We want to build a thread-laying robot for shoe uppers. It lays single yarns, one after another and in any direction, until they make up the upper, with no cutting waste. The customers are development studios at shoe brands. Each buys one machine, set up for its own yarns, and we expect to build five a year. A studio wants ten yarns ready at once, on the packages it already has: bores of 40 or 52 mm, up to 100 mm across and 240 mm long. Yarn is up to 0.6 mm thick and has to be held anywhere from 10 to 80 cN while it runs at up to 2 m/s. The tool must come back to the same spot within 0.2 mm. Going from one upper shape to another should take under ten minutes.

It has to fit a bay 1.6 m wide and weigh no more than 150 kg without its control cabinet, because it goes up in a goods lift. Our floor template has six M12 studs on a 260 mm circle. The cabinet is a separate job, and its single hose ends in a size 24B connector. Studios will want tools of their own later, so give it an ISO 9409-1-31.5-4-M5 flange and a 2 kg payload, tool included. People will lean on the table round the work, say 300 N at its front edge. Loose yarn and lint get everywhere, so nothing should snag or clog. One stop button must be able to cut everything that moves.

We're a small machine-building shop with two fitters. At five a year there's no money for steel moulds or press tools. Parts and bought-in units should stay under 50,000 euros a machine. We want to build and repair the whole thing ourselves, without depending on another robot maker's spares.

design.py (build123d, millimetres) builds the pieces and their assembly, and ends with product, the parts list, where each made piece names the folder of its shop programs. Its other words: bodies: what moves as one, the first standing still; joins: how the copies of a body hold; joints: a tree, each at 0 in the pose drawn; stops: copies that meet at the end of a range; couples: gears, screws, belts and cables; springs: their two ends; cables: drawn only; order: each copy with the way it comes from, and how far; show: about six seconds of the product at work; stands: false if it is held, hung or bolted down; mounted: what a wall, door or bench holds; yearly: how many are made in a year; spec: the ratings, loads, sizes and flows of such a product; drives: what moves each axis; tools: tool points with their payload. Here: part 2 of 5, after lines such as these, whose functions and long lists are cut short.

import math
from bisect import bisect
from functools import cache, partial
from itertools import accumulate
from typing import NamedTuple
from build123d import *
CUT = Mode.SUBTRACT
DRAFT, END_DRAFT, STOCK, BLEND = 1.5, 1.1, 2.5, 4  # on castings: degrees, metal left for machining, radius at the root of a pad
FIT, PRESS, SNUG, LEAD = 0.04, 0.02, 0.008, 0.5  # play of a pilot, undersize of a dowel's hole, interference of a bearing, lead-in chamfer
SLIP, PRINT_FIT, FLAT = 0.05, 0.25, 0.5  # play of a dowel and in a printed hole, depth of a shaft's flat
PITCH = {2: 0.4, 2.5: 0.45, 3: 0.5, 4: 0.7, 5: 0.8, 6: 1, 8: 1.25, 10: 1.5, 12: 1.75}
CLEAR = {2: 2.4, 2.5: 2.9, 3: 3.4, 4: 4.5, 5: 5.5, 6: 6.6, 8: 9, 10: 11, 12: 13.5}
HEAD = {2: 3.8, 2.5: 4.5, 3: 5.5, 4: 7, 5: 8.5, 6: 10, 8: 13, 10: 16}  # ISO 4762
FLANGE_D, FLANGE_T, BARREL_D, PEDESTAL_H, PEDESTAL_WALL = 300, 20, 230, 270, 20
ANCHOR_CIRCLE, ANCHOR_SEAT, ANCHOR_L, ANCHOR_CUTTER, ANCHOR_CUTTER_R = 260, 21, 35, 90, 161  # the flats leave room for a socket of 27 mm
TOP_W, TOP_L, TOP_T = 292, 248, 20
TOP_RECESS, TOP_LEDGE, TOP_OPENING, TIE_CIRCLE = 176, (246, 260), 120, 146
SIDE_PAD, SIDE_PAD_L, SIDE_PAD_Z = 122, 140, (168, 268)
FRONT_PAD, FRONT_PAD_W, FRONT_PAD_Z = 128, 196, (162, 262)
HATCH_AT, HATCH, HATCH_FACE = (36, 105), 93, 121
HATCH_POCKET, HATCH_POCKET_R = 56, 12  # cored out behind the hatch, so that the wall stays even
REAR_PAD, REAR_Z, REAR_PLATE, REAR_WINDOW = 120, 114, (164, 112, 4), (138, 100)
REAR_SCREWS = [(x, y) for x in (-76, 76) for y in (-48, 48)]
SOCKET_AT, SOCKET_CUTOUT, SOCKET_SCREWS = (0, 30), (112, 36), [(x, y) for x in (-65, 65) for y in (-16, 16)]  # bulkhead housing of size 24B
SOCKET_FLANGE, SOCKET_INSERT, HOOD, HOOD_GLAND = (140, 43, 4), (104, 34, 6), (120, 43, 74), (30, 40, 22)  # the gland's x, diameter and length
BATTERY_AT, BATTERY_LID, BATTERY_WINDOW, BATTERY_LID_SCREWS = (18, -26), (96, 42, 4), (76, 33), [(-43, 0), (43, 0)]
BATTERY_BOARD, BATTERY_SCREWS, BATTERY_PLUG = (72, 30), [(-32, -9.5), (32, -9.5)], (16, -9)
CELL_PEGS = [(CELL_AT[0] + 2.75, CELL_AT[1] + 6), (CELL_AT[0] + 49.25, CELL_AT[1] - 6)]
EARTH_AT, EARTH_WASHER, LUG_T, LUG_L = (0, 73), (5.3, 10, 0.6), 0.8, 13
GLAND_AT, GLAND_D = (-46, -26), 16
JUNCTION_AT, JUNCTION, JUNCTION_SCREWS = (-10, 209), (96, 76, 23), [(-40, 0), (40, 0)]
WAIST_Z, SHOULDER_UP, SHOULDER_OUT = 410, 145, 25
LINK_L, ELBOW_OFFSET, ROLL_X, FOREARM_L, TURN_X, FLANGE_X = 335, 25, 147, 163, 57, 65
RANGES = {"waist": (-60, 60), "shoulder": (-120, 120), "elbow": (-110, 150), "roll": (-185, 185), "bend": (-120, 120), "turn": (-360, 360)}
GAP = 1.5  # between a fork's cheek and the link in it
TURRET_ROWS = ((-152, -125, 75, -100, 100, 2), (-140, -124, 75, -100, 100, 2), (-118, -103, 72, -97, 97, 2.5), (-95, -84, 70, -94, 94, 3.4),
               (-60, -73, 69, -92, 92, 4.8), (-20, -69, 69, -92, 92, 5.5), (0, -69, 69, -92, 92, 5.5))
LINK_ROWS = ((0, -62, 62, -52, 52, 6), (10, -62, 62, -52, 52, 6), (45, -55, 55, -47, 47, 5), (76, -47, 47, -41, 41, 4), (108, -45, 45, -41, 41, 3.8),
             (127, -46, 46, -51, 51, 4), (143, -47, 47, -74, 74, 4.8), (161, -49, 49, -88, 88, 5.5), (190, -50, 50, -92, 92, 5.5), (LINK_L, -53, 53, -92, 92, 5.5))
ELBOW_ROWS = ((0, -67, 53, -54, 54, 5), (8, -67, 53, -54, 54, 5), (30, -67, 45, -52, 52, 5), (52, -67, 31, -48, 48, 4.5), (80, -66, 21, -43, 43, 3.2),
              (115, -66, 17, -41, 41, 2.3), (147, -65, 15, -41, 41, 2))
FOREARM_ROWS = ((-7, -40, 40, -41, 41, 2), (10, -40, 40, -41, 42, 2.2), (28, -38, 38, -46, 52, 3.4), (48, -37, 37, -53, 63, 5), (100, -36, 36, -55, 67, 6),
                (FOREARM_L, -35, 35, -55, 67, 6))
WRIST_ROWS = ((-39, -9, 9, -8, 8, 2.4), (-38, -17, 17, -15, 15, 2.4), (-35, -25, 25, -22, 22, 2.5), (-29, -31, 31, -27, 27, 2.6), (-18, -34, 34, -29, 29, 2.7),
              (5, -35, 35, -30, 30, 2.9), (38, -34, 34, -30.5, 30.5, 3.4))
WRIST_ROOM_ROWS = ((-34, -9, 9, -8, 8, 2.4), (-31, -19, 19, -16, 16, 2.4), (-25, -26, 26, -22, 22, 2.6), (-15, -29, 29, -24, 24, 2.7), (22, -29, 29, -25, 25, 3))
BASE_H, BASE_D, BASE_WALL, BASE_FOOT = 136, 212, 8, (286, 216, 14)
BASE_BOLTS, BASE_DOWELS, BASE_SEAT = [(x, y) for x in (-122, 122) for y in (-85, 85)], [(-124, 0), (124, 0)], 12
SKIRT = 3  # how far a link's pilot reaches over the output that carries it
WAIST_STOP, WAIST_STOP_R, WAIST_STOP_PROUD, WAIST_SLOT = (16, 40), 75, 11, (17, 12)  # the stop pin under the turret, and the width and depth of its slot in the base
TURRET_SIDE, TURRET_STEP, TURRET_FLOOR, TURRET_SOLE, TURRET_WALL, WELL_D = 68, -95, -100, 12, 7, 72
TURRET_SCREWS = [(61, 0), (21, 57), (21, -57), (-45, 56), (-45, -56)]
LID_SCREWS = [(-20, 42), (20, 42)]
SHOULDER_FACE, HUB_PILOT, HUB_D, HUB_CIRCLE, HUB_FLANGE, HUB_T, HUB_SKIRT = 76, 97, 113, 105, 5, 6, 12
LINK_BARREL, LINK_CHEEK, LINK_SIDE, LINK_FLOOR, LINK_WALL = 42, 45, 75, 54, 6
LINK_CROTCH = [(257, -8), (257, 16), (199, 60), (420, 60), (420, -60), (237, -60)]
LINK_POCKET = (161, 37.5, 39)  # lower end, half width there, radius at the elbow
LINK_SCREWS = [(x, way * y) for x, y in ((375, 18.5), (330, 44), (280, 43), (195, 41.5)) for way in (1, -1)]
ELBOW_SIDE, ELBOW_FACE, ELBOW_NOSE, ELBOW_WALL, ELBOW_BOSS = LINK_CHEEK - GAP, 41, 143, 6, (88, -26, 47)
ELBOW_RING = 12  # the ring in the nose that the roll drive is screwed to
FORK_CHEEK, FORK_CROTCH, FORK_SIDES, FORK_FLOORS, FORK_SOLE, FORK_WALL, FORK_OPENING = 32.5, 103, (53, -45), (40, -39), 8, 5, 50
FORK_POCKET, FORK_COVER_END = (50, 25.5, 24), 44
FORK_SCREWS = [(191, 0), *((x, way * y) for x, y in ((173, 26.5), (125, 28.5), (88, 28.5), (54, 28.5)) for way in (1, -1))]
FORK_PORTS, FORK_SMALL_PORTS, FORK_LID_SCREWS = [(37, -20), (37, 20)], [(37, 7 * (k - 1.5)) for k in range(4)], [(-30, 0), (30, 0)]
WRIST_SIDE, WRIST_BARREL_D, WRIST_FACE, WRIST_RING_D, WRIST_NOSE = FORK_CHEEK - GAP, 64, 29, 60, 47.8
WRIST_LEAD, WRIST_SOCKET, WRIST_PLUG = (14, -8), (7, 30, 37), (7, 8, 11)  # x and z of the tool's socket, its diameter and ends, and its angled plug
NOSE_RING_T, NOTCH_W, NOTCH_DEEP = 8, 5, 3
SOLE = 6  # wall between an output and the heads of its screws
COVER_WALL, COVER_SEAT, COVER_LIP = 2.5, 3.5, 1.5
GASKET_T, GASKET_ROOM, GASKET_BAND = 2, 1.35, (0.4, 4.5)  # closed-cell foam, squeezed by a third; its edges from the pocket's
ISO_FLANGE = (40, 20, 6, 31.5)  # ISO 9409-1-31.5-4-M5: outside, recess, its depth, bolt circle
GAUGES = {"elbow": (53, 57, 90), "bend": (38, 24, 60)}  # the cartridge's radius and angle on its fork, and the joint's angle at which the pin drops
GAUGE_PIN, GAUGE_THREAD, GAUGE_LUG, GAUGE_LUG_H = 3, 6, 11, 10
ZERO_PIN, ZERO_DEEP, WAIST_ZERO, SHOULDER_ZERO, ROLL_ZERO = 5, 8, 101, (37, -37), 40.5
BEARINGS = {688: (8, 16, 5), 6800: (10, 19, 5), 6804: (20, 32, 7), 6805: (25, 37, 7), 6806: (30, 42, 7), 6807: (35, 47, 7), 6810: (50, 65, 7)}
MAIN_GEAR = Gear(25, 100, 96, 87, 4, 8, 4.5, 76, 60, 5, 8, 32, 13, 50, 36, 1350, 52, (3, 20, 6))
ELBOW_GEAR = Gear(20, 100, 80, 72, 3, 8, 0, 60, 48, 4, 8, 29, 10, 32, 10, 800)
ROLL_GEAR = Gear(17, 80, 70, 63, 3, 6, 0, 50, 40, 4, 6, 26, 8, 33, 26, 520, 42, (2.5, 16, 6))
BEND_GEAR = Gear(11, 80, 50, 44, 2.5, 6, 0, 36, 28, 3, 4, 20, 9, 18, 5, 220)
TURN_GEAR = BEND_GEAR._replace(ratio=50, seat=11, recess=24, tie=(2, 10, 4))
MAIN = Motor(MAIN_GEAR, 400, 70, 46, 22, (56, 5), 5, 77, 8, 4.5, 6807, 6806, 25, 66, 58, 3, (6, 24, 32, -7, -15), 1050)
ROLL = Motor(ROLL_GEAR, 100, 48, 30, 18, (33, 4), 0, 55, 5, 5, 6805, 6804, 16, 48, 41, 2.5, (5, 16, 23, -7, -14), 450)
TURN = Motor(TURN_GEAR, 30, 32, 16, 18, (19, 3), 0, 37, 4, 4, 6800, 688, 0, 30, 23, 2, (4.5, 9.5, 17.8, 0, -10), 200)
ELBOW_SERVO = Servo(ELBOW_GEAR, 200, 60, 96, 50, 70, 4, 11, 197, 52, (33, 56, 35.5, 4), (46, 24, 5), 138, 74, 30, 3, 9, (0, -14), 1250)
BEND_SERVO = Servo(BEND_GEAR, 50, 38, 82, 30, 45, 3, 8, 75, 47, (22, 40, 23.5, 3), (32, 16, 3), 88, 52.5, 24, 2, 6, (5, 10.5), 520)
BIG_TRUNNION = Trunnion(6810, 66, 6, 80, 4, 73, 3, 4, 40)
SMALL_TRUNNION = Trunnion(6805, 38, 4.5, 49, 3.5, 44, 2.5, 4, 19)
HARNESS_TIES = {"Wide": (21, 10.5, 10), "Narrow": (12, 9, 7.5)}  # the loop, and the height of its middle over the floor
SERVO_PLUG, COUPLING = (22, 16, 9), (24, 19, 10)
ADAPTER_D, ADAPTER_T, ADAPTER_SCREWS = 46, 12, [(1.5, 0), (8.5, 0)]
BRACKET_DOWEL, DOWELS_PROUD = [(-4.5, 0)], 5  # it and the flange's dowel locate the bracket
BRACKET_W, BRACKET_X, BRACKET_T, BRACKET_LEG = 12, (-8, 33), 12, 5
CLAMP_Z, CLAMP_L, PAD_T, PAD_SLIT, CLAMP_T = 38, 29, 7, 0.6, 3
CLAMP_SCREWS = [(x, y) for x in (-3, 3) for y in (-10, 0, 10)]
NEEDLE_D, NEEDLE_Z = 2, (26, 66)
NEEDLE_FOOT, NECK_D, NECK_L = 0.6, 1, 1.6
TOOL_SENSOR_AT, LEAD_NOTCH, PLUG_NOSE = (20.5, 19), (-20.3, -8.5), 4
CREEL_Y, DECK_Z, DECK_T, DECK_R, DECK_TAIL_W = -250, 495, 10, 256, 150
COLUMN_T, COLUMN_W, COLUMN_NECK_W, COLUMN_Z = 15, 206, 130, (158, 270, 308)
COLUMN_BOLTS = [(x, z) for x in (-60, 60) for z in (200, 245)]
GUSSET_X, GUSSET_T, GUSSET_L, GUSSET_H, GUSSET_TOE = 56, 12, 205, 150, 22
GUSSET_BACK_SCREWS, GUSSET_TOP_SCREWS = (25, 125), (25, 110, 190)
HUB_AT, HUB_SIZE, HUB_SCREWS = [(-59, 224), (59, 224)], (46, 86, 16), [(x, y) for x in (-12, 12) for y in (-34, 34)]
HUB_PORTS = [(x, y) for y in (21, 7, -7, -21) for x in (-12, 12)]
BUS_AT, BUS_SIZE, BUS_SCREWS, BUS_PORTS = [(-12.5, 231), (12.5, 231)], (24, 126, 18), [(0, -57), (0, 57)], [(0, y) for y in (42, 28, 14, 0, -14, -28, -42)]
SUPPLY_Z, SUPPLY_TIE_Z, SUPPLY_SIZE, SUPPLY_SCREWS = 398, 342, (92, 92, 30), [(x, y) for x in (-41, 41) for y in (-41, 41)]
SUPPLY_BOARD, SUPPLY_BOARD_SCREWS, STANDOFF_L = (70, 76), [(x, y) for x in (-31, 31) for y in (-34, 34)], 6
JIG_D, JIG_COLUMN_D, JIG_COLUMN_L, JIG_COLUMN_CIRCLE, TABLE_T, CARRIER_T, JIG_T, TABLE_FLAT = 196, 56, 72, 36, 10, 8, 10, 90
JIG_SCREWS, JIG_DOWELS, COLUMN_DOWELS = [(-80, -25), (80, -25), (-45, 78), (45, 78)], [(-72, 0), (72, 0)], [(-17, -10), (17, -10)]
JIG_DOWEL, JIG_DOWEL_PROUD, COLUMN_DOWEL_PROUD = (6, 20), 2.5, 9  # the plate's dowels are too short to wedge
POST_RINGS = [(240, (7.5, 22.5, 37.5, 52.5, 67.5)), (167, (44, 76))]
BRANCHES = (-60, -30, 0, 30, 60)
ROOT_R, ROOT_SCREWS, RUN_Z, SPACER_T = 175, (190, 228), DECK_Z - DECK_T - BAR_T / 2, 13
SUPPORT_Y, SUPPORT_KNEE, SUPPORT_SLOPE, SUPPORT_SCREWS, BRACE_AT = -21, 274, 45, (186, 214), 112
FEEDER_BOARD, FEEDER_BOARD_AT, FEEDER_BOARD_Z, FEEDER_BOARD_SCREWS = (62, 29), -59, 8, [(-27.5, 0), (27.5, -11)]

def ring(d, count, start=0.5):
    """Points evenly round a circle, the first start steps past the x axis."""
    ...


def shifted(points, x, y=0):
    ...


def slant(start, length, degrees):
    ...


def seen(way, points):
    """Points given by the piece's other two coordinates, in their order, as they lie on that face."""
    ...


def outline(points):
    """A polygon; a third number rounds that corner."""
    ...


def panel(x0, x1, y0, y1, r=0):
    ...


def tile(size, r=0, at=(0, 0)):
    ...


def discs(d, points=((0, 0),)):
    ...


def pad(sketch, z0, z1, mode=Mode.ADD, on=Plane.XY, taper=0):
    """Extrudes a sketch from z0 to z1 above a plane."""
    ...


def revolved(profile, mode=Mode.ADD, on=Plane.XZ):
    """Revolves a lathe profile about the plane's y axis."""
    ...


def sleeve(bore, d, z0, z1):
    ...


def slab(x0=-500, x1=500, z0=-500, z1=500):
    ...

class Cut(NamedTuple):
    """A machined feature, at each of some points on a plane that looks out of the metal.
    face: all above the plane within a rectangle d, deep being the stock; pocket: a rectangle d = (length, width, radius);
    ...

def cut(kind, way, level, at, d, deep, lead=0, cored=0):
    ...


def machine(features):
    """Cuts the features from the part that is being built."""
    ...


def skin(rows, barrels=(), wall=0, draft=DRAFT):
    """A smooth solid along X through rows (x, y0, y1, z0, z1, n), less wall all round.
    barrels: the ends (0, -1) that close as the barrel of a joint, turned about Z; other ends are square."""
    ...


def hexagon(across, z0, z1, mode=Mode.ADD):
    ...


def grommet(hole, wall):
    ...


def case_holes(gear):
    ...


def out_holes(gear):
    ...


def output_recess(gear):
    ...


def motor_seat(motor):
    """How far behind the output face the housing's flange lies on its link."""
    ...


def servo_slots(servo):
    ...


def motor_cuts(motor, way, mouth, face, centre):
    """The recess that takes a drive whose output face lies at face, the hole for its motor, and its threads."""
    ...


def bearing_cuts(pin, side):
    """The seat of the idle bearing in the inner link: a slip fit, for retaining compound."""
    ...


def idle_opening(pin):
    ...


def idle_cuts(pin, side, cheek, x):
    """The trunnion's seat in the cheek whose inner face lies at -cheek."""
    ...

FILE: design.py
def belt_cuts(servo, side, cheek, face):
    """The reducer's seat and the motor plate's, in the cheek on the belt's side."""
    gear, x, shoulder = servo.gear, servo.x + servo.centres, face + servo.gear.proud
    behind, ahead, half, _ = servo.plate
    return [cut("seat", "+Z", side, [(x, 0)], gear.case + FIT, side - shoulder, 0, gear.out - 4), cut("bore", "+Z", shoulder, [(x, 0)], gear.out + 0.5, shoulder - cheek + 1, 0, gear.out - 4),
            cut("tap", "+Z", shoulder, shifted(case_holes(gear), x), gear.case_screw, shoulder - cheek + 2 * PITCH[gear.case_screw]),
            cut("pocket", "+Z", servo.z + STOCK, [(servo.x + (ahead - behind) / 2, 0)], (behind + ahead + 4, 2 * half + 2, 6), STOCK),
            cut("tap", "+Z", servo.z, shifted(servo_slots(servo), servo.x), servo.slots[2], servo.z - cheek + 2 * PITCH[servo.slots[2]])]


def output_cuts(gear, side, face, pin):
    """The pilot for a belt-driven unit's output, and the seat of its screws, which go in through the idle bearing's hole."""
    return [cut("seat", "+Z", side, [(0, 0)], gear.out + FIT, side - face, LEAD), cut("drill", "+Z", face, out_holes(gear), CLEAR[gear.out_screw], SOLE + STOCK + 0.5),
            cut("bore", "-Z", face - SOLE - STOCK - 0.5, [(0, 0)], min(gear.out_circle + HEAD[gear.out_screw] + 2, idle_opening(pin)), STOCK + 0.5)]


def gauge_spot(name, x):
    return slant((x, 0), *GAUGES[name][:2])


def reference_spot(name):
    radius, angle, joint = GAUGES[name]
    return slant((0, 0), radius, angle - joint)


def lug(spot, top):
    """A round boss, drawn from the parting."""
    pad(discs(GAUGE_LUG + 2 * top * math.tan(math.radians(DRAFT)), [spot]), 0, top, taper=DRAFT)


def gauge_cuts(name, x, side, cheek):
    """The seat of a mastering cartridge, on its lug beside the cheek."""
    seat = cheek + GAUGE_LUG_H
    return [cut("bore", "+Z", side, [gauge_spot(name, x)], GAUGE_LUG + 2, side - seat), cut("tap", "+Z", seat, [gauge_spot(name, x)], GAUGE_THREAD, GAUGE_LUG_H + 2 * PITCH[GAUGE_THREAD])]


def reference_cut(name, side):
    return cut("ream", "+Z", side, [reference_spot(name)], GAUGE_PIN, 5)


def pocket_outline(pocket, x, grow=0):
    """A cheek's pocket: square at its lower end, round about the joint at x."""
    low, half, radius = pocket
    with BuildSketch() as sketch:
        add(outline([(low - grow, -half - grow, 7 + grow), (x, -radius - grow), (x, radius + grow), (low - grow, half + grow, 7 + grow)]))
        with Locations((x, 0)):
            Circle(radius + grow)
    return sketch.sketch


def servo_window(servo):
    return tile((servo.width + 5, servo.width + 3), servo.width / 10, (servo.x - 1, 0))


def draft_end(x, way):
    """Leans a flat end, which looks along x that way, back from the parting to both sides."""
    lean = 160 * math.tan(math.radians(END_DRAFT))
    pad(outline([(0, 0), (-lean, 160), (9, 160), (9, -160), (-lean, -160)]), -300, 300, CUT, Plane((x, 0, 0), x_dir=(way, 0, 0), z_dir=(0, -way, 0)))


def casting(blank, room, features):
    with BuildPart() as part:
        add(blank)
        add(room, mode=CUT)
        machine(features)
    return part.part


@cache
def base_blank():
    with BuildPart() as blank:
        pad(tile(BASE_FOOT, 24), -STOCK, BASE_FOOT[2], taper=DRAFT)
        revolve(Plane.XZ * outline([(0, 0), (BASE_D / 2, 0), (BASE_D / 2 - 5, BASE_H + STOCK, 6), (0, BASE_H + STOCK)]), Axis.Z)
        fillet(blank.edges().filter_by_position(Axis.Z, BASE_FOOT[2] - 0.1, BASE_FOOT[2] + 0.1).sort_by(SortBy.LENGTH)[-1], BLEND / 2)
    return blank.part


@cache
def base_room():
    wall, seat, hole = BASE_D / 2 - BASE_WALL, WAIST_Z - PEDESTAL_H - motor_seat(MAIN), MAIN.body / 2 - 2
    with BuildPart() as room:
        revolve(Plane.XZ * outline([(0, -STOCK), (wall, -STOCK), (wall - 5, BASE_H - BASE_WALL, 6), (57, BASE_H - BASE_WALL, 6), (55, seat - 10, 4), (hole, seat - 10), (hole, seat + STOCK),
                                    (MAIN_GEAR.case / 2 - STOCK, seat + STOCK), (MAIN_GEAR.case / 2 - STOCK, BASE_H + STOCK), (0, BASE_H + STOCK)]), Axis.Z)
        under_slot = outline([(0, 0), *(slant((0, 0), 400, 1.23 * end - 90) for end in RANGES["waist"])])
        pad(under_slot - discs(110), BASE_H - WAIST_SLOT[1] - BASE_WALL, BASE_H, CUT)  # the top is thicker round the stop's slot
    return room.part


BASE_CUTS = [cut("face", "-Z", 0, [(0, 0)], (BASE_FOOT[0] + 6, BASE_FOOT[1] + 6), STOCK), cut("drill", "-Z", 0, BASE_BOLTS, CLEAR[10], BASE_FOOT[2] + 1),
             cut("ream", "-Z", 0, BASE_DOWELS, 8 + SLIP, BASE_FOOT[2] + 2, LEAD), cut("face", "+Z", BASE_H, [(0, 0)], (BASE_D, BASE_D), STOCK),
             cut("bore", "+Z", BASE_FOOT[2], BASE_BOLTS, 24, BASE_FOOT[2] - BASE_SEAT, 0, CLEAR[10]), *motor_cuts(MAIN, "+Z", BASE_H, WAIST_Z - PEDESTAL_H, (0, 0)),
             cut("bore", "+Z", BASE_H, [(0, WAIST_ZERO)], ZERO_PIN, ZERO_DEEP)]


def waist_slot():
    """The stop pin's track. Its round ends meet the pin at the ends of the waist's range."""
    r, half = WAIST_STOP_R, WAIST_SLOT[0] / 2
    play = math.degrees((WAIST_SLOT[0] - WAIST_STOP[0]) / 2 / r)
    first, last = (end - 90 - math.copysign(play, end) for end in RANGES["waist"])
    at, middle = partial(slant, (0, 0)), (first + last) / 2
    points = [at(r + half, first), at(r + half, middle), at(r + half, last), slant(at(r, last), half, last + 90),
              at(r - half, last), at(r - half, middle), at(r - half, first), slant(at(r, first), half, first - 90), at(r + half, first)]
    with BuildSketch() as sketch:
        with BuildLine():
            for k in range(0, 8, 2):
                ThreePointArc(*points[k:k + 3])
        make_face()
    return sketch.sketch


def make_base():
    with BuildPart() as base:
        add(casting(base_blank(), base_room(), BASE_CUTS))
        pad(waist_slot(), BASE_H, BASE_H - WAIST_SLOT[1], CUT)
    return base.part


TURRET_CHEEK, TURRET_FOOT = LINK_BARREL + GAP, -SHOULDER_UP - SKIRT


def turret_gap(grow=0):
    """Where the link swings: its floor falls away to front and back."""
    return outline([(90, -140), (90, 100), (TURRET_FLOOR - 22 - grow, 100), (TURRET_FLOOR - grow, 55), (TURRET_FLOOR - grow, -70), (TURRET_FLOOR - 42 - grow, -140)])


@cache
def turret_blank():
    with BuildPart() as blank:
        add(skin(TURRET_ROWS, (-1,)))
        draft_end(TURRET_ROWS[0][0], -1)
        for way in (1, -1):
            step = [(TURRET_STEP + STOCK + 1, way * (TURRET_SIDE + STOCK)), (90, way * (TURRET_SIDE + STOCK)), (90, way * 110), (TURRET_STEP + STOCK - 1, way * 110)]
            pad(outline(step), -140, 140, CUT, Plane.XZ)
    return blank.part


@cache
def turret_room():
    """The fork's gap, and the hollow foot through which the harness reaches the idle cheek."""
    waist = seen("+X", [(-SHOULDER_OUT, 0)])
    with BuildPart() as room:
        add(skin(TURRET_ROWS, (-1,), TURRET_WALL))
        add(slab(TURRET_SOLE - SHOULDER_UP, -62), mode=Mode.INTERSECT)
        pad(panel(WAIST_STOP_R - SHOULDER_OUT - 15, 90, -15, 15), -SHOULDER_UP, TURRET_FLOOR, CUT, Plane.YZ)  # solid round the stop pin
        pad(turret_gap(TURRET_WALL), -TURRET_CHEEK - TURRET_WALL, TURRET_CHEEK + TURRET_WALL, CUT)
        pad(turret_gap(), -TURRET_CHEEK, TURRET_CHEEK)
        pad(discs(WELL_D, waist), TURRET_FLOOR - TURRET_WALL - 3, TURRET_FLOOR + 1, on=Plane.YZ)
        pad(discs(HUB_PILOT - 5), 0, TURRET_SIDE + STOCK)
        pad(discs(BIG_TRUNNION.pilot - 5), 0, -TURRET_SIDE - STOCK)
        pad(discs(BIG_TRUNNION.flange - 4), -TURRET_CHEEK - BIG_TRUNNION.wall - STOCK, -TURRET_SIDE - STOCK)
    return room.part


TURRET_CUTS = [
    *(feature for way, sign in (("+Z", 1), ("-Z", -1)) for feature in (
        cut("face", way, sign * TURRET_SIDE, [(TURRET_STEP + 8, 0)], (16, 190), 27), cut("face", way, sign * TURRET_SIDE, [(TURRET_STEP + 94, 0)], (172, 190), STOCK),
        cut("tap", way, sign * TURRET_SIDE, TURRET_SCREWS, 3, 9))),
    cut("seat", "+Z", TURRET_SIDE, [(0, 0)], HUB_PILOT, TURRET_SIDE - TURRET_CHEEK + 1, LEAD, HUB_PILOT - 5), cut("tap", "+Z", TURRET_SIDE, ring(HUB_CIRCLE, 8), 4, 13),
    *idle_cuts(BIG_TRUNNION, -TURRET_SIDE, TURRET_CHEEK, 0),
    cut("face", "-X", TURRET_FOOT, [(-SHOULDER_OUT, 0)], (210, 210), 4), cut("seat", "-X", TURRET_FOOT, [(-SHOULDER_OUT, 0)], MAIN_GEAR.out + FIT, SKIRT, LEAD),
    cut("bore", "-X", -SHOULDER_UP, [(-SHOULDER_OUT, 0)], 30, TURRET_SOLE + 1),
    cut("ream", "-X", TURRET_FOOT, [(WAIST_STOP_R - SHOULDER_OUT, 0)], WAIST_STOP[0] - PRESS, WAIST_STOP[1] - WAIST_STOP_PROUD + 1),
    cut("bore", "-X", TURRET_FOOT, [(-SHOULDER_OUT - WAIST_ZERO, 0)], ZERO_PIN, ZERO_DEEP), cut("ream", "-Z", -TURRET_SIDE, [SHOULDER_ZERO], ZERO_PIN, TURRET_SIDE - TURRET_CHEEK + 1)]
TURRET_JIG = [cut("sink", "+X", TURRET_SOLE - SHOULDER_UP, shifted(out_holes(MAIN_GEAR), -SHOULDER_OUT), MAIN_GEAR.out_screw, TURRET_SOLE + 1),
              cut("tap", "+X", TURRET_FLOOR, [(y - SHOULDER_OUT, z) for z, y in LID_SCREWS], 3, TURRET_WALL + 1)]


def make_turret():
    return casting(turret_blank(), turret_room(), TURRET_CUTS + TURRET_JIG)


@cache
def link_blank():
    with BuildPart() as blank:
        add(skin(LINK_ROWS, (0, -1)))
        add(slab(z0=-LINK_SIDE - STOCK, z1=LINK_SIDE + STOCK), mode=Mode.INTERSECT)
        add([slab(x1=90, z0=LINK_BARREL + STOCK), slab(x1=90, z1=-LINK_BARREL - STOCK)], mode=CUT)
        lug(gauge_spot("elbow", LINK_L), LINK_CHEEK + GAUGE_LUG_H + STOCK)
    return blank.part


@cache
def link_room():
    """The fork's gap."""
    floor, seat, top = LINK_CHEEK + 1, SHOULDER_FACE - motor_seat(MAIN), LINK_SIDE + STOCK
    end_wall = LINK_POCKET[0] - LINK_WALL
    bay = [(-70, -34), (52, -34), (66, -floor), (120, -floor), (120, -68), (170, -68), (170, -floor), (300, -floor), (300, floor), (end_wall, floor), (end_wall, 68), (120, 68), (120, floor),
           (75, floor), (52, seat - 10), (-70, seat - 10)]
    with BuildPart() as room:
        add(skin(LINK_ROWS, (0, -1), LINK_WALL))
        pad(outline(bay), -70, 70, Mode.INTERSECT, Plane.XZ)
        pad(outline([(251, -7), (251, 13), (189, 60), (420, 60), (420, -60), (230, -60)]), -60, 60, CUT)
        add(slab(end_wall, 175, z1=-floor) - Solid.make_box(40, 50, 40, Plane((140, -25, -75))), mode=CUT)
        pad(outline(LINK_CROTCH), -LINK_CHEEK, LINK_CHEEK)
        pad(servo_window(ELBOW_SERVO), -LINK_FLOOR, LINK_FLOOR)
        for way, hole in ((1, ELBOW_GEAR.out - 4), (-1, BIG_TRUNNION.pilot - 5)):
            pad(pocket_outline(LINK_POCKET, LINK_L), way * LINK_FLOOR, way * top)
            pad(discs(hole, [(LINK_L, 0)]), 0, way * LINK_FLOOR)
        pad(discs(MAIN.body - 4), 0, LINK_BARREL + STOCK)
        pad(discs(MAIN_GEAR.case - 5), seat + STOCK, LINK_BARREL + STOCK)
        pad(discs(BEARINGS[BIG_TRUNNION.bearing][1] - 10), 0, -LINK_BARREL - STOCK)
    return room.part


LINK_CUTS = [
    *(feature for way, sign in (("+Z", 1), ("-Z", -1)) for feature in (
        cut("face", way, sign * LINK_SIDE, [(264, 0)], (256, 112), STOCK), cut("face", way, sign * LINK_BARREL, [(10, 0)], (152, 130), STOCK),
        cut("tap", way, sign * LINK_SIDE, LINK_SCREWS, 3, 9))),
    *motor_cuts(MAIN, "+Z", LINK_BARREL, SHOULDER_FACE, (0, 0)), *bearing_cuts(BIG_TRUNNION, LINK_BARREL),
    *belt_cuts(ELBOW_SERVO, LINK_SIDE, LINK_CHEEK, ELBOW_FACE), *idle_cuts(BIG_TRUNNION, -LINK_SIDE, LINK_CHEEK, LINK_L),
    *gauge_cuts("elbow", LINK_L, LINK_SIDE, LINK_CHEEK), cut("ream", "-Z", -LINK_BARREL, [SHOULDER_ZERO], ZERO_PIN, 5)]


def make_link_arm():
    return casting(link_blank(), link_room(), LINK_CUTS)


@cache
def elbow_blank():
    with BuildPart() as blank:
        add(skin(ELBOW_ROWS, (0,)))
        draft_end(ELBOW_ROWS[-1][0], 1)
        add(slab(z0=-ELBOW_SIDE - STOCK, z1=ELBOW_SIDE + STOCK), mode=Mode.INTERSECT)
        lug(ELBOW_BOSS[:2], ELBOW_BOSS[2])
        fillet(blank.edges().group_by(Axis.Z)[-1], 3)
    return blank.part


@cache
def elbow_room():
    roll, seat = [(-ELBOW_OFFSET, 0)], ROLL_X - motor_seat(ROLL)
    with BuildPart() as room:
        add(skin(ELBOW_ROWS, (0,), ELBOW_WALL))
        add(slab(x1=seat - ELBOW_RING, z0=-34, z1=ELBOW_FACE - SOLE - STOCK), mode=Mode.INTERSECT)
        pad(discs(BEARINGS[BIG_TRUNNION.bearing][1] - 10), 0, -ELBOW_SIDE - STOCK)
        pad(discs(ROLL.body - 4, roll), seat - 20, ROLL_X, on=Plane.YZ)
        pad(discs(ROLL_GEAR.case - 5, roll), seat + STOCK, ROLL_X, on=Plane.YZ)
    return room.part


ELBOW_CUTS = [*(cut("face", way, sign * ELBOW_SIDE, [(8, -7)], (144, 126), stock) for way, sign, stock in (("+Z", 1, 6), ("-Z", -1, STOCK))),
              *bearing_cuts(BIG_TRUNNION, ELBOW_SIDE), *output_cuts(ELBOW_GEAR, ELBOW_SIDE, ELBOW_FACE, BIG_TRUNNION),
              cut("face", "+X", ELBOW_NOSE, [(-ELBOW_OFFSET, 0)], (88, 88), 4), *motor_cuts(ROLL, "+X", ELBOW_NOSE, ROLL_X, (-ELBOW_OFFSET, 0)),
              reference_cut("elbow", ELBOW_SIDE), cut("bore", "+X", ELBOW_NOSE, [(-ELBOW_OFFSET - ROLL_ZERO, 0)], ZERO_PIN, ZERO_DEEP)]


def make_elbow_housing():
    return casting(elbow_blank(), elbow_room(), ELBOW_CUTS)


@cache
def forearm_blank():
    with BuildPart() as blank:
        add(skin(FOREARM_ROWS, (-1,)))
        draft_end(FOREARM_ROWS[0][0], -1)
        add(slab(z0=FORK_SIDES[1] - STOCK, z1=FORK_SIDES[0] + STOCK), mode=Mode.INTERSECT)
        lug(gauge_spot("bend", FOREARM_L), FORK_CHEEK + GAUGE_LUG_H + STOCK)
    return blank.part


@cache
def forearm_room():
    """The fork's gap."""
    seat = BEND_SERVO.z + STOCK
    bay = [(FORK_SOLE, -44), (62, -44), (62, -FORK_CHEEK), (FORK_CROTCH - 6, -FORK_CHEEK), (FORK_CROTCH - 6, FORK_CHEEK), (44, FORK_CHEEK), (44, 44), (FORK_SOLE, 44)]
    with BuildPart() as room:
        add(skin(FOREARM_ROWS, (-1,), FORK_WALL))
        pad(outline(bay), -50, 50, Mode.INTERSECT, Plane.XZ)
        add([slab(z1=-40), slab(40, 70, z1=-FORK_CHEEK) - Solid.make_box(40, 40, 20, Plane((35, -20, -45)))], mode=CUT)
        pad(panel(FORK_CROTCH, 220, -45, 45), -FORK_CHEEK, FORK_CHEEK)
        pad(discs(FORK_OPENING), FORK_CROTCH - 10, FORK_CROTCH + 1, on=Plane.YZ)
        for side, floor, hole in zip(FORK_SIDES, FORK_FLOORS, (BEND_GEAR.out - 4, SMALL_TRUNNION.pilot - 5)):
            pad(pocket_outline(FORK_POCKET, FOREARM_L), floor, side + math.copysign(STOCK, side))
            pad(discs(hole, [(FOREARM_L, 0)]), 0, floor)
        pad(panel(FORK_POCKET[0], BEND_SERVO.x + BEND_SERVO.plate[1], -30, 30), FORK_FLOORS[0], seat, CUT)  # the motor plate's seat
        pad(servo_window(BEND_SERVO), FORK_FLOORS[1], seat)
    return room.part


FOREARM_CUTS = [
    *(feature for way, side in zip(("+Z", "-Z"), FORK_SIDES) for feature in (cut("face", way, side, [(108, 0)], (186, 78), STOCK), cut("tap", way, side, FORK_SCREWS, 2.5, 6.5))),
    cut("tap", "+Z", FORK_SIDES[0], FORK_PORTS, 5, 16), cut("tap", "+Z", FORK_SIDES[0], FORK_SMALL_PORTS, 3, 10),
    *belt_cuts(BEND_SERVO, FORK_SIDES[0], FORK_CHEEK, WRIST_FACE), *idle_cuts(SMALL_TRUNNION, FORK_SIDES[1], FORK_CHEEK, FOREARM_L),
    cut("face", "-X", -SKIRT, [(0, 0)], (88, 88), 4), cut("seat", "-X", -SKIRT, [(0, 0)], ROLL_GEAR.out + FIT, SKIRT, LEAD), cut("bore", "-X", 0, [(0, 0)], 18, FORK_SOLE + 1),
    *gauge_cuts("bend", FOREARM_L, FORK_SIDES[0], FORK_CHEEK), cut("bore", "-X", -SKIRT, [(-ROLL_ZERO, 0)], ZERO_PIN, ZERO_DEEP)]
FOREARM_JIG = [cut("sink", "+X", FORK_SOLE, out_holes(ROLL_GEAR), ROLL_GEAR.out_screw, FORK_SOLE + 1), cut("tap", "+X", FORK_CROTCH, FORK_LID_SCREWS, 2.5, 7)]


def make_forearm():
    return casting(forearm_blank(), forearm_room(), FOREARM_CUTS + FOREARM_JIG)


@cache
def wrist_blank():
    barrel, side = WRIST_BARREL_D / 2, WRIST_SIDE + STOCK
    with BuildPart() as blank:
        add(skin(WRIST_ROWS))
        draft_end(WRIST_ROWS[-1][0], 1)
        revolved([(0, -side), (barrel - 0.5, -side), (barrel + 0.4, 0), (barrel - 0.5, side), (0, side)])
        pad(discs(WRIST_RING_D), WRIST_ROWS[-1][0] - 2, WRIST_NOSE + 3, on=Plane.YZ)
        draft_end(WRIST_NOSE + 3, 1)
        lug(reference_spot("bend"), side)
    return blank.part


@cache
def wrist_room():
    with BuildPart() as room:
        add(skin(WRIST_ROOM_ROWS))
        add(slab(z0=-22, z1=WRIST_FACE - SOLE - STOCK), mode=Mode.INTERSECT)
        pad(discs(TURN.body - 4), 0, WRIST_NOSE + 3, on=Plane.YZ)
        pad(discs(TURN_GEAR.case - 5), TURN_X - motor_seat(TURN) + STOCK, WRIST_NOSE + 3, on=Plane.YZ)
        pad(discs(BEARINGS[SMALL_TRUNNION.bearing][1] - 10), 0, -WRIST_SIDE - STOCK)
    return room.part


WRIST_CUTS = [*(cut("face", way, sign * WRIST_SIDE, [(0, 0)], (76, 70), STOCK) for way, sign in (("+Z", 1), ("-Z", -1))),
              *bearing_cuts(SMALL_TRUNNION, WRIST_SIDE), *output_cuts(BEND_GEAR, WRIST_SIDE, WRIST_FACE, SMALL_TRUNNION),
              cut("face", "+X", WRIST_NOSE, [(0, 0)], (66, 66), 3), *motor_cuts(TURN, "+X", WRIST_NOSE, TURN_X, (0, 0)),
              cut("bore", "+X", WRIST_NOSE, ring(WRIST_RING_D + 2, TURN_GEAR.case_count), NOTCH_W, 9), reference_cut("bend", WRIST_SIDE)]
WRIST_JIG = [cut("drill", "+Y", 35, [WRIST_LEAD], WRIST_SOCKET[0], 9)]  # the tool's socket


def make_wrist():
    return casting(wrist_blank(), wrist_room(), WRIST_CUTS + WRIST_JIG)


# ======== Covers, cut from the same skins


def cover(rows, barrels, side, start, screws, d, pocket=None):
    """The skin beyond z = side from x = start on, hollow, with a boss and a scallop for each screw's head.
    Over a pocket it has an end wall, and a rebate that sets the gasket's squeeze when the rim lies on the casting."""
    way = math.copysign(1, side)
    beyond = lambda x, z: slab(x, **{"z0" if way > 0 else "z1": z})
    with BuildPart() as room:
        add(skin(rows, barrels, COVER_WALL))
        add(beyond(start + (COVER_WALL if pocket else -1), side - way), mode=Mode.INTERSECT)
        pad(discs(HEAD[d] + 2.5, screws), side - 2 * way, side + 40 * way, CUT)
        if pocket:
            pad(tile((900, 200)) - pocket_outline(pocket, rows[-1][0], GASKET_BAND[0]), side - 2 * way, side + way * (GASKET_ROOM + COVER_LIP), CUT)
    with BuildPart() as shell:
        add(skin(rows, barrels))
        add(beyond(start, side), mode=Mode.INTERSECT)
        add(room.part, mode=CUT)
        pad(discs(CLEAR[d] + 1.5 * d, screws), side, side + way * COVER_SEAT)
        if pocket:
            pad(pocket_outline(pocket, rows[-1][0], GASKET_BAND[1] + PRINT_FIT), side, side + way * GASKET_ROOM, CUT)
        pad(discs(CLEAR[d], screws), side, side + way * COVER_SEAT, CUT)
        pad(discs(HEAD[d] + 0.6, screws), side + way * COVER_SEAT, side + 40 * way, CUT)
    return shell.part


def make_turret_drive_cover():
    return cover(TURRET_ROWS, (-1,), TURRET_SIDE, TURRET_STEP + 0.4, TURRET_SCREWS, 3)


def make_turret_cable_cover():
    return cover(TURRET_ROWS, (-1,), -TURRET_SIDE, TURRET_STEP + 0.4, TURRET_SCREWS, 3)


def make_link_cover():
    return cover(LINK_ROWS, (0, -1), LINK_SIDE, 150, LINK_SCREWS, 3, LINK_POCKET)


def make_forearm_belt_cover():
    return cover(FOREARM_ROWS, (-1,), FORK_SIDES[0], FORK_COVER_END, FORK_SCREWS, 2.5, FORK_POCKET)


def make_forearm_cable_cover():
    return cover(FOREARM_ROWS, (-1,), FORK_SIDES[1], FORK_COVER_END, FORK_SCREWS, 2.5, FORK_POCKET)


def gasket(pocket, x, screws, d):
    with BuildPart() as sheet:
        with BuildSketch():
            add(pocket_outline(pocket, x, GASKET_BAND[1]))
            add(pocket_outline(pocket, x, GASKET_BAND[0]), mode=CUT)
            add(discs(CLEAR[d], screws), mode=CUT)
        extrude(amount=GASKET_T)
    return sheet.part


def make_link_gasket():
    return gasket(LINK_POCKET, LINK_L, LINK_SCREWS, 3)


def make_forearm_gasket():
    return gasket(FORK_POCKET, FOREARM_L, FORK_SCREWS, 2.5)

def harness_tie(wide, thick, high):
    """A bonded mount with its tie, which takes the pull off the plugs."""
    with BuildPart() as tie:
        pad(tile((12, 12), 2), 0, 1.2)
        pad(tile((3.6, 4)), 0, high)
        pad(tile((wide + 1.6, thick + 1.6), 3.8, (0, high)), -1.8, 1.8, on=Plane.YZ)
        pad(tile((wide, thick), 3, (0, high)), -1.8, 1.8, CUT, Plane.YZ)
    return tie.part


def make_lead_coupling():
    """Plug and socket, mated along x on a bonded mount. The contacts are pushed in after the leads are threaded."""
    length, wide, high = COUPLING
    with BuildPart() as coupling:
        pad(tile(COUPLING, 2), 0, high)
        pad(tile((0.6, wide + 2)), high - 1, high, CUT)
        pad(tile((length / 2, 5), 1), high - 1, high + 1.2)
    return coupling.part


def make_wide_harness_tie():
    return harness_tie(*HARNESS_TIES["Wide"])


def make_narrow_harness_tie():
    return harness_tie(*HARNESS_TIES["Narrow"])


def make_waist_lid():
    """Shuts the well over the waist's screws."""
    with BuildPart() as lid:
        pad(outline([(-40, -40, 38), (40, -40, 38), (40, 49, 14), (-40, 49, 14)]), 0, COVER_WALL)
        revolved(sleeve(WELL_D - 6, WELL_D - 2, -4, 0))
        pad(discs(CLEAR[3], LID_SCREWS), 0, COVER_WALL, CUT)
    return lid.part


def make_fork_lid():
    """Shuts the opening in front of the roll axis' screws."""
    with BuildPart() as lid:
        pad(tile((67, 56), 22), 0, 2)
        revolved(sleeve(FORK_OPENING - 6, FORK_OPENING - 2, -3, 0))
        pad(discs(CLEAR[2.5], FORK_LID_SCREWS), 0, 2, CUT)
    return lid.part


def make_mastering_cartridge():
    """Guides the gauge pin."""
    with BuildPart() as gauge:
        hexagon(9, 0, 3)
        revolved([(0, 0.5 - GAUGE_LUG_H), (GAUGE_THREAD / 2, 0.5 - GAUGE_LUG_H, 0.6), (GAUGE_THREAD / 2, 0), (4, 0), (4, 6, 1), (0, 6)])
        pad(discs(GAUGE_PIN), -GAUGE_LUG_H, 6, CUT)
    return gauge.part


def make_wrist_socket():
    """Its mouth is z = 0."""
    d, back, mouth = WRIST_SOCKET
    with BuildPart() as socket:
        revolved([(0, back - mouth), ((d - FIT) / 2, back - mouth, LEAD), ((d - FIT) / 2, 0), (2.5, 0), (2.5, -PLUG_NOSE - 1), (0, -PLUG_NOSE - 1)])
    return socket.part


def make_wrist_plug():
    """Angled: its lead leaves toward +x."""
    d, high, reach = WRIST_PLUG
    with BuildPart() as angled:
        revolved([(0, -PLUG_NOSE), (2.5, -PLUG_NOSE, 0.3), (2.5, 0), (d / 2, 0), (d / 2, high, 1), (0, high)])
        pad(discs(5, [(0, high / 2)]), 0, reach, on=Plane.YZ)
    return angled.part


def make_port_cap():
    with BuildPart() as cap:
        revolved([(0, -6), (2.5, -6, 0.5), (2.5, 0), (5, 0), (5, 11, 1.2), (0, 11)])
        hexagon(4, 11, 7, CUT)
    return cap.part


# ======== Wrist nose and tool

NOSE_RING_PROFILE = [(TURN_GEAR.out / 2 + 0.5, 0, LEAD), (WRIST_RING_D / 2, 0, LEAD), (WRIST_RING_D / 2, NOSE_RING_T, 1), (TURN_GEAR.out / 2 + 0.5, NOSE_RING_T)]
NOSE_RING_CUTS = [cut("drill", "+Z", NOSE_RING_T, case_holes(TURN_GEAR), CLEAR[TURN_GEAR.case_screw], NOSE_RING_T + 0.5),
                  cut("ream", "+Z", NOSE_RING_T, [(ADAPTER_D / 2, 0)], ZERO_PIN, NOSE_RING_T + 0.5),
                  *(Cut("pocket", Plane((0, 0, NOSE_RING_T), x_dir=(*hole, 0), z_dir=(0, 0, 1)), [(TURN_GEAR.case_circle / 2 + 5, 0)], (15, NOTCH_W, 2), NOTCH_DEEP)
                    for hole in case_holes(TURN_GEAR))]


def make_nose_ring():
    with BuildPart() as part:
        revolved(NOSE_RING_PROFILE)
        machine(NOSE_RING_CUTS)
    return part.part


FLANGE_L, FLANGE_SCREWS, FLANGE_DOWEL = FLANGE_X - TURN_X, out_holes(TURN_GEAR)[1:], [(ISO_FLANGE[3] / 2, 0)]
FLANGE_PROFILE = [(0, -2), ((output_recess(TURN_GEAR) - FIT) / 2, -2, LEAD), ((output_recess(TURN_GEAR) - FIT) / 2, 0), (ISO_FLANGE[0] / 2 - 0.01, 0, LEAD), (ISO_FLANGE[0] / 2 - 0.01, FLANGE_L, LEAD),
                  (ISO_FLANGE[1] / 2, FLANGE_L, 0.3), (ISO_FLANGE[1] / 2, FLANGE_L - ISO_FLANGE[2]), (0, FLANGE_L - ISO_FLANGE[2])]
FLANGE_CUTS = [cut("tap", "+Z", FLANGE_L, ring(ISO_FLANGE[3], 4), 5, FLANGE_L + 2), cut("ream", "+Z", FLANGE_L, FLANGE_DOWEL, 5, FLANGE_L + 1),
               cut("drill", "+Z", FLANGE_L, FLANGE_SCREWS, CLEAR[3], FLANGE_L + 0.5), cut("bore", "+Z", FLANGE_L, FLANGE_SCREWS, 6, 3.5)]


def make_tool_flange():
    """ISO 9409-1-31.5-4-M5."""
    with BuildPart() as flange:
        revolved(FLANGE_PROFILE)
        machine(FLANGE_CUTS)
    return flange.part


ADAPTER_PROFILE = [(0, -4), ((ISO_FLANGE[1] - FIT) / 2, -4, LEAD), ((ISO_FLANGE[1] - FIT) / 2, 0), (ADAPTER_D / 2, 0, LEAD), (ADAPTER_D / 2, ADAPTER_T, LEAD), (0, ADAPTER_T)]
ADAPTER_CUTS = [cut("drill", "+Z", ADAPTER_T, ring(ISO_FLANGE[3], 4), CLEAR[5], ADAPTER_T + 0.5), cut("bore", "+Z", ADAPTER_T, ring(ISO_FLANGE[3], 4), 10, 6),
                cut("ream", "+Z", ADAPTER_T, FLANGE_DOWEL, 5 - PRESS, ADAPTER_T + 1), cut("tap", "+Z", ADAPTER_T, ADAPTER_SCREWS, 3, 10),
                cut("ream", "+Z", ADAPTER_T, BRACKET_DOWEL, 3 - PRESS, 12 - DOWELS_PROUD), cut("bore", "+Z", ADAPTER_T, [LEAD_NOTCH, (-ADAPTER_D / 2, 0)], ZERO_PIN, ADAPTER_T + 0.2)]


def make_tool_adapter():
    with BuildPart() as adapter:
        revolved(ADAPTER_PROFILE)
        machine(ADAPTER_CUTS)
    return adapter.part


BRACKET_OUTLINE = [(BRACKET_X[0], ADAPTER_T), (BRACKET_X[1] - 10, ADAPTER_T), (BRACKET_X[1], ADAPTER_T + 10), (BRACKET_X[1], CLAMP_Z + CLAMP_L / 2), (BRACKET_X[1] - BRACKET_LEG, CLAMP_Z + CLAMP_L / 2),
                   (BRACKET_X[1] - BRACKET_LEG, ADAPTER_T + BRACKET_T, 3.5), (BRACKET_X[0], ADAPTER_T + BRACKET_T)]
BRACKET_CUTS = [cut("drill", "-Z", ADAPTER_T, ADAPTER_SCREWS, CLEAR[3], BRACKET_T + 0.5), cut("tap", "+X", BRACKET_X[1], shifted(CLAMP_SCREWS, 0, CLAMP_Z), 2, BRACKET_LEG + 3),
                cut("tap", "-Y", -BRACKET_W / 2, [TOOL_SENSOR_AT], 2, 7),
                *(cut("ream", "-Z", ADAPTER_T, at, d + SLIP, BRACKET_T + 0.5) for at, d in ((FLANGE_DOWEL, 5), (BRACKET_DOWEL, 3)))]


def make_tool_bracket():
    with BuildPart() as bracket:
        pad(outline(BRACKET_OUTLINE), -BRACKET_W / 2, BRACKET_W / 2, on=Plane.XZ)
        machine(BRACKET_CUTS)
    return bracket.part


def make_needle_pad():
    """A slit collar: the needle is pushed to the floor of its bore, which sets its length, and the clamp plate's screws draw it shut."""
    with BuildPart() as block:
        pad(tile((BRACKET_W, CLAMP_L), 4), 0, PAD_T)
        pad(discs(CLEAR[2], CLAMP_SCREWS), 0, PAD_T, CUT)
        pad(discs(NEEDLE_D + 0.1, [(0, PAD_T / 2)]), -CLAMP_L, CLAMP_Z - NEEDLE_Z[0], CUT, Plane.XZ)
        pad(panel(0, BRACKET_W, -CLAMP_L, CLAMP_L), (PAD_T - PAD_SLIT) / 2, (PAD_T + PAD_SLIT) / 2, CUT)
    return block.part


CLAMP_CUTS = [cut("drill", "+Z", CLAMP_T, CLAMP_SCREWS, CLEAR[2], CLAMP_T + 0.5)]


def needle_clamp_blank():
    return tile((BRACKET_W, CLAMP_L), 4)


def make_needle_clamp():
    with BuildPart() as plate:
        pad(needle_clamp_blank(), 0, CLAMP_T)
        machine(CLAMP_CUTS)
    return plate.part


NEEDLE_L = NEEDLE_Z[1] - NEEDLE_Z[0]
NEEDLE_PROFILE = [(0, 0), (NEEDLE_D / 2, 0, 0.2), (NEEDLE_D / 2, NEEDLE_L, 0.2), (0, NEEDLE_L)]
NEEDLE_NECK = (NECK_D, NEEDLE_L - NEEDLE_FOOT - NECK_L, NEEDLE_L - NEEDLE_FOOT)


def make_needle():
    """Swept sideways into a taut yarn, it takes it in its neck and draws out a bight."""
    with BuildPart() as needle:
        revolved(NEEDLE_PROFILE)
        revolved(sleeve(NECK_D, 2 * NEEDLE_D, *NEEDLE_NECK[1:]), CUT)
    return needle.part


def make_tool_sensor():
    """Looks down behind the needle and sees whether it has caught its yarn. Its side lies on the bracket at z = 0."""
    with BuildPart() as sensor:
        pad(panel(-6, 10, -3, 13, 1), 0, 5)
        pad(discs(7, [(10, 2.5)]), -16, -6, on=Plane.YZ)
        pad(discs(5, [(10, 2.5)]), -16, PLUG_NOSE - 15, CUT, Plane.YZ)
        pad(discs(CLEAR[2]), 0, 5, CUT)
    return sensor.part


@cache
def plug(d, length, nose):
    """A moulded round plug, whose threaded nose goes into its socket below z = 0."""
    with BuildPart() as part:
        revolved([(0, -PLUG_NOSE), (nose / 2, -PLUG_NOSE, 0.3), (nose / 2, 0), (d / 2, 0), (d / 2, 0.65 * length), (0.36 * d, length), (0, length)])
    return part.part


# ======== Pedestal


@cache
def pedestal_blank():
    """Parted at y = 0: every pad is drawn from there, with draft."""
    span = lambda half, z, r: panel(-half, half, *z, r)
    with BuildPart() as blank:
        revolve(Plane.XZ * outline([(0, -5), (FLANGE_D / 2, -5), (FLANGE_D / 2, FLANGE_T, 3), (BARREL_D / 2, FLANGE_T + 10, 5), (BARREL_D / 2, PEDESTAL_H - 5), (0, PEDESTAL_H - 5)]), Axis.Z)
        pad(tile((HATCH, HATCH), 16, HATCH_AT), 0, HATCH_FACE - 3, on=Plane.XZ, taper=DRAFT)
        fillet(blank.edges(Select.NEW), BLEND)
        pad(tile((HATCH - 15, HATCH - 15), 10, HATCH_AT), HATCH_FACE - 3, HATCH_FACE, on=Plane.XZ, taper=20)
        pad(tile((REAR_PLATE[0] + 12, REAR_PLATE[1] + 12), 12, (0, REAR_Z)), 0, -REAR_PAD - STOCK, on=Plane.XZ, taper=DRAFT)
        fillet(blank.edges(Select.NEW), BLEND)
        for way in (1, -1):
            pad(span(TOP_W / 2, (PEDESTAL_H - TOP_T, PEDESTAL_H + 5.5), 5), 0, way * TOP_L / 2, on=Plane.XZ, taper=DRAFT)
            pad(span(SIDE_PAD + 4, SIDE_PAD_Z, 10), 0, way * SIDE_PAD_L / 2, on=Plane.XZ, taper=DRAFT)
        pad(span(FRONT_PAD_W / 2, FRONT_PAD_Z, 16), 0, FRONT_PAD + STOCK, on=Plane.XZ, taper=DRAFT)
    return blank.part


@cache
def pedestal_room():
    """The harness comes down from the arm's base and leaves by the rear window."""
    r = BARREL_D / 2 - PEDESTAL_WALL
    with BuildPart() as room:
        revolve(Plane.XZ * outline([(0, -6), (r, -6), (r, TOP_LEDGE[0], 10), (TOP_OPENING / 2, TOP_LEDGE[0]), (TOP_OPENING / 2, TOP_LEDGE[1]),
                                    (TOP_RECESS / 2, TOP_LEDGE[1], 4), (TOP_RECESS / 2, PEDESTAL_H + 6), (0, PEDESTAL_H + 6)]), Axis.Z)
        pad(tile(REAR_WINDOW, 6, (0, REAR_Z)), 0, -REAR_PAD - STOCK, on=Plane.XZ)
        pad(tile((HATCH_POCKET, HATCH_POCKET), HATCH_POCKET_R, HATCH_AT), 0, HATCH_FACE - PEDESTAL_WALL, on=Plane.XZ, taper=DRAFT)
        fillet(room.faces().sort_by(Axis.Y)[0].edges(), BLEND)
    return room.part


ANCHORS = ring(ANCHOR_CIRCLE, 6, 0)
PEDESTAL_JIG = [cut("drill", "+Z", TOP_LEDGE[1], ring(TIE_CIRCLE, 8), 7, TOP_LEDGE[1] - TOP_LEDGE[0] + 2),  # for the rods that hold it on the mill
                cut("tap", "+Z", TOP_LEDGE[1], [EARTH_AT], 5, 10)]
PEDESTAL_CUTS = [
    cut("face", "-Z", 0, [(0, 0)], (FLANGE_D + 6, FLANGE_D + 6), 5), cut("drill", "-Z", 0, ANCHORS, CLEAR[12], FLANGE_T + 8),
    cut("face", "+Z", PEDESTAL_H, [(0, 0)], (TOP_W + 6, TOP_L + 6), 5.5), cut("tap", "+Z", PEDESTAL_H, BASE_BOLTS, 10, TOP_T + 3), cut("ream", "+Z", PEDESTAL_H, BASE_DOWELS, 8 - PRESS, 10, LEAD),
    cut("face", "-Y", -FRONT_PAD, [(0, sum(FRONT_PAD_Z) / 2)], (FRONT_PAD_W + 4, 104), STOCK), cut("tap", "-Y", -FRONT_PAD, COLUMN_BOLTS, 10, 24),
    cut("face", "+Y", REAR_PAD, [(0, REAR_Z)], (REAR_PLATE[0] + 12, REAR_PLATE[1] + 12), STOCK), cut("tap", "+Y", REAR_PAD, shifted(REAR_SCREWS, 0, REAR_Z), 4, 10),
    cut("face", "-X", -SIDE_PAD, [(0, 206)], (SIDE_PAD_L + 6, 86), 4), cut("tap", "-X", -SIDE_PAD, shifted(JUNCTION_SCREWS, *JUNCTION_AT), 4, 10)]


def make_pedestal():
    with BuildPart() as pedestal:
        add(pedestal_blank())
        add(pedestal_room(), mode=CUT)
        machine(PEDESTAL_JIG + PEDESTAL_CUTS)
        pad(discs(ANCHOR_CUTTER, ring(2 * ANCHOR_CUTTER_R, 6, 0)), ANCHOR_SEAT, ANCHOR_SEAT + 12, CUT)  # flats for the anchors' nuts
    return pedestal.part


REAR_CUTS = [cut("tap", "+Z", REAR_PLATE[2], at, d, REAR_PLATE[2] + 2 * PITCH[d]) for at, d in ((shifted(SOCKET_SCREWS, *SOCKET_AT), 4), (shifted(BATTERY_LID_SCREWS, *BATTERY_AT), 3))]
BATTERY_LID_CUTS = [cut("tap", "+Z", BATTERY_LID[2], seen("-Z", BATTERY_SCREWS), 3, BATTERY_LID[2] + 1), cut("drill", "+Z", BATTERY_LID[2], BATTERY_LID_SCREWS, CLEAR[3], BATTERY_LID[2] + 1)]


def rear_plate_blank():
    with BuildSketch() as sketch:
        add(tile(REAR_PLATE, 8))
        add(discs(CLEAR[4], REAR_SCREWS), mode=CUT)
        add(tile(SOCKET_CUTOUT, 3, SOCKET_AT), mode=CUT)
        add(tile(BATTERY_WINDOW, 3, BATTERY_AT), mode=CUT)
        add(discs(GLAND_D, [GLAND_AT]), mode=CUT)
    return sketch.sketch


def make_rear_plate():
    """Carries the trunk's connector and the battery's lid."""
    with BuildPart() as plate:
        pad(rear_plate_blank(), 0, REAR_PLATE[2])
        machine(REAR_CUTS)
    return plate.part


def battery_lid_blank():
    return tile(BATTERY_LID, 5)


def make_battery_lid():
    """The encoders' battery board comes out with it, and the trunk's connector stays shut in."""
    with BuildPart() as lid:
        pad(battery_lid_blank(), 0, BATTERY_LID[2])
        machine(BATTERY_LID_CUTS)
    return lid.part


def make_trunk_connector():
    """Bulkhead housing of size 24B with its insert and top-entry hood."""
    x, gland, length = HOOD_GLAND
    with BuildPart() as hood:
        pad(tile(HOOD, 6), 0, HOOD[2])
        pad(tile(SOCKET_FLANGE, 3), 0, SOCKET_FLANGE[2])
        pad(tile(SOCKET_INSERT, 3), -REAR_PLATE[2] - SOCKET_INSERT[2], 0)
        pad(discs(gland, [(x, 0)]), HOOD[2], HOOD[2] + length)
        pad(discs(CLEAR[4], SOCKET_SCREWS), 0, SOCKET_FLANGE[2], CUT)
    return hood.part


def make_earth_lug():
    with BuildPart() as lug:
        pad(discs(EARTH_WASHER[1]) + panel(-1.5, 1.5, -LUG_L, 0), 0, LUG_T)
        pad(discs(4.4, [(0, 2.3)]), 6, LUG_L, on=Plane.XZ)
        pad(discs(EARTH_WASHER[0]), 0, LUG_T, CUT)
    return lug.part


def make_grommet():
    return grommet(GLAND_D, REAR_PLATE[2])


def make_junction_box():
    with BuildPart() as box:
        pad(tile(JUNCTION, 8), 0, JUNCTION[2])
        fillet(box.edges().group_by(Axis.Z)[-1], 4)
        pad(discs(CLEAR[4], JUNCTION_SCREWS), 0, 5, CUT)
        pad(discs(8, JUNCTION_SCREWS), 5, JUNCTION[2], CUT)
    return box.part


def board(size, screws, d, pegs=()):
    with BuildPart() as part:
        pad(tile(size, 3), 0, 1.6)
        pad(discs(d, screws), 0, 1.6, CUT)
        if pegs:
            pad(discs(2.6, pegs), 0, 1.6, CUT)
    return part.part


def make_battery_board():
    return board(BATTERY_BOARD, BATTERY_SCREWS, 3.2, CELL_PEGS)


def make_supply_board():
    return board(SUPPLY_BOARD, SUPPLY_BOARD_SCREWS, 3.2)


def make_feeder_board():
    return board(FEEDER_BOARD, FEEDER_BOARD_SCREWS, 2.2)


# ======== Column, connection blocks, deck

COLUMN_TOP = DECK_Z - DECK_T
COLUMN_CUTS = [cut("sink", "+Z", COLUMN_T, COLUMN_BOLTS, 10, COLUMN_T + 1),
               cut("sink", "-Z", 0, [(way * GUSSET_X, COLUMN_TOP - down) for way in (-1, 1) for down in GUSSET_BACK_SCREWS], 6, COLUMN_T + 1),
               cut("tap", "+Z", COLUMN_T, [*(p for at in HUB_AT for p in shifted(HUB_SCREWS, *at)), *(p for at in BUS_AT for p in shifted(BUS_SCREWS, *at)),
                                           *shifted(SUPPLY_SCREWS + SUPPLY_BOARD_SCREWS, 0, SUPPLY_Z)], 3, 9)]


def column_blank():
    (low, waist, neck), half = COLUMN_Z, COLUMN_W / 2
    side = [(half - 16, low, 6), (half, low + 16, 6), (half, waist, 6), (COLUMN_NECK_W / 2, neck, 10), (COLUMN_NECK_W / 2, COLUMN_TOP)]
    return outline(side + [(-x, *rest) for x, *rest in side[::-1]])


def make_column():
    with BuildPart() as plate:
        pad(column_blank(), 0, COLUMN_T)
        machine(COLUMN_CUTS)
    return plate.part


GUSSET_CUTS = [cut("tap", "-X", 0, [(-down, GUSSET_T / 2) for down in GUSSET_BACK_SCREWS], 6, 14), cut("tap", "+Y", 0, [(x, GUSSET_T / 2) for x in GUSSET_TOP_SCREWS], 6, 13)]


def gusset_blank():
    with BuildSketch() as sketch:
        add(outline([(0, 0), (0, -GUSSET_H), (GUSSET_TOE, -GUSSET_H, 6), (GUSSET_L, -GUSSET_TOE, 6), (GUSSET_L, 0)]))
        add(outline([(30, -28, 8), (30, -112, 8), (150, -28, 8)]), mode=CUT)
    return sketch.sketch


def make_gusset():
    with BuildPart() as gusset:
        pad(gusset_blank(), 0, GUSSET_T)
        machine(GUSSET_CUTS)
    return gusset.part


def field_box(size, ports, screws):
    with BuildPart() as box:
        pad(tile(size, 2), 0, size[2])
        pad(discs(10, ports), size[2], size[2] + 3)
        pad(discs(8, ports), size[2] + 3, size[2] + 2 - PLUG_NOSE, CUT)
        pad(discs(CLEAR[3], screws), 0, size[2], CUT)
        pad(discs(7, screws), size[2] - 2, size[2], CUT)
    return box.part


def make_sensor_hub():
    return field_box(HUB_SIZE, HUB_PORTS, HUB_SCREWS)


def make_fieldbus_box():
    return field_box(BUS_SIZE, BUS_PORTS, BUS_SCREWS)


def make_supply_cover():
    """Vented; the feeders' cables enter by the slot on top, the supply by the one below."""
    vents = [(x, y) for y in (-42, -38, -13, -6, 19, 26) for x in range(-30, 31, 6)]
    with BuildPart() as box:
        pad(tile(SUPPLY_SIZE, 4), 0, SUPPLY_SIZE[2])
        pad(tile((SUPPLY_SIZE[0] - 4, SUPPLY_SIZE[1] - 4), 2), 0, SUPPLY_SIZE[2] - 2, CUT)
        pad(discs(9.6, SUPPLY_SCREWS), 0, SUPPLY_SIZE[2])
        pad(discs(CLEAR[3], SUPPLY_SCREWS), 0, 4, CUT)
        pad(discs(6.4, SUPPLY_SCREWS), 4, SUPPLY_SIZE[2], CUT)
        pad(discs(2, vents), SUPPLY_SIZE[2] - 2, SUPPLY_SIZE[2], CUT)
        pad(tile((62, SUPPLY_SIZE[1] + 2)), 0, 20, CUT)
    return box.part


def in_creel(angle, r, across=0):
    """A point of the branch at that angle, seen from above with the jig's centre as origin."""
    sine, cosine = math.sin(math.radians(angle)), math.cos(math.radians(angle))
    return r * sine + across * cosine, across * sine - r * cosine


POSTS = [(r, way * angle) for r, angles in POST_RINGS for angle in angles for way in (-1, 1)]
DECK_BACK = -FRONT_PAD - CREEL_Y
DECK_SCREWS = [(way * GUSSET_X, DECK_BACK - COLUMN_T - x) for way in (-1, 1) for x in GUSSET_TOP_SCREWS]
DECK_CUTS = [cut("tap", "+Z", DECK_T, [in_creel(angle, r) for r, angle in POSTS], 6, DECK_T + 2),
             cut("drill", "+Z", DECK_T, [*DECK_SCREWS, *ring(JIG_COLUMN_CIRCLE, 3, 0.25), *(in_creel(angle, r) for angle in BRANCHES for r in ROOT_SCREWS),
                                         *(in_creel(angle, r, SUPPORT_Y) for angle in BRANCHES for r in SUPPORT_SCREWS)], CLEAR[6], DECK_T + 1),
             cut("ream", "+Z", DECK_T, COLUMN_DOWELS, JIG_DOWEL[0] + SLIP, DECK_T + 1)]


def deck_blank():
    with BuildSketch() as sketch:
        Circle(DECK_R)
        add(outline([(-DECK_R - 9, -DECK_R - 9), (DECK_R + 9, -DECK_R - 9), (DECK_R + 9, -40), (DECK_TAIL_W / 2, 30, 30), (DECK_TAIL_W / 2, DECK_BACK, 8),
                     (-DECK_TAIL_W / 2, DECK_BACK, 8), (-DECK_TAIL_W / 2, 30, 30), (-DECK_R - 9, -40)]), mode=Mode.INTERSECT)
    return sketch.sketch
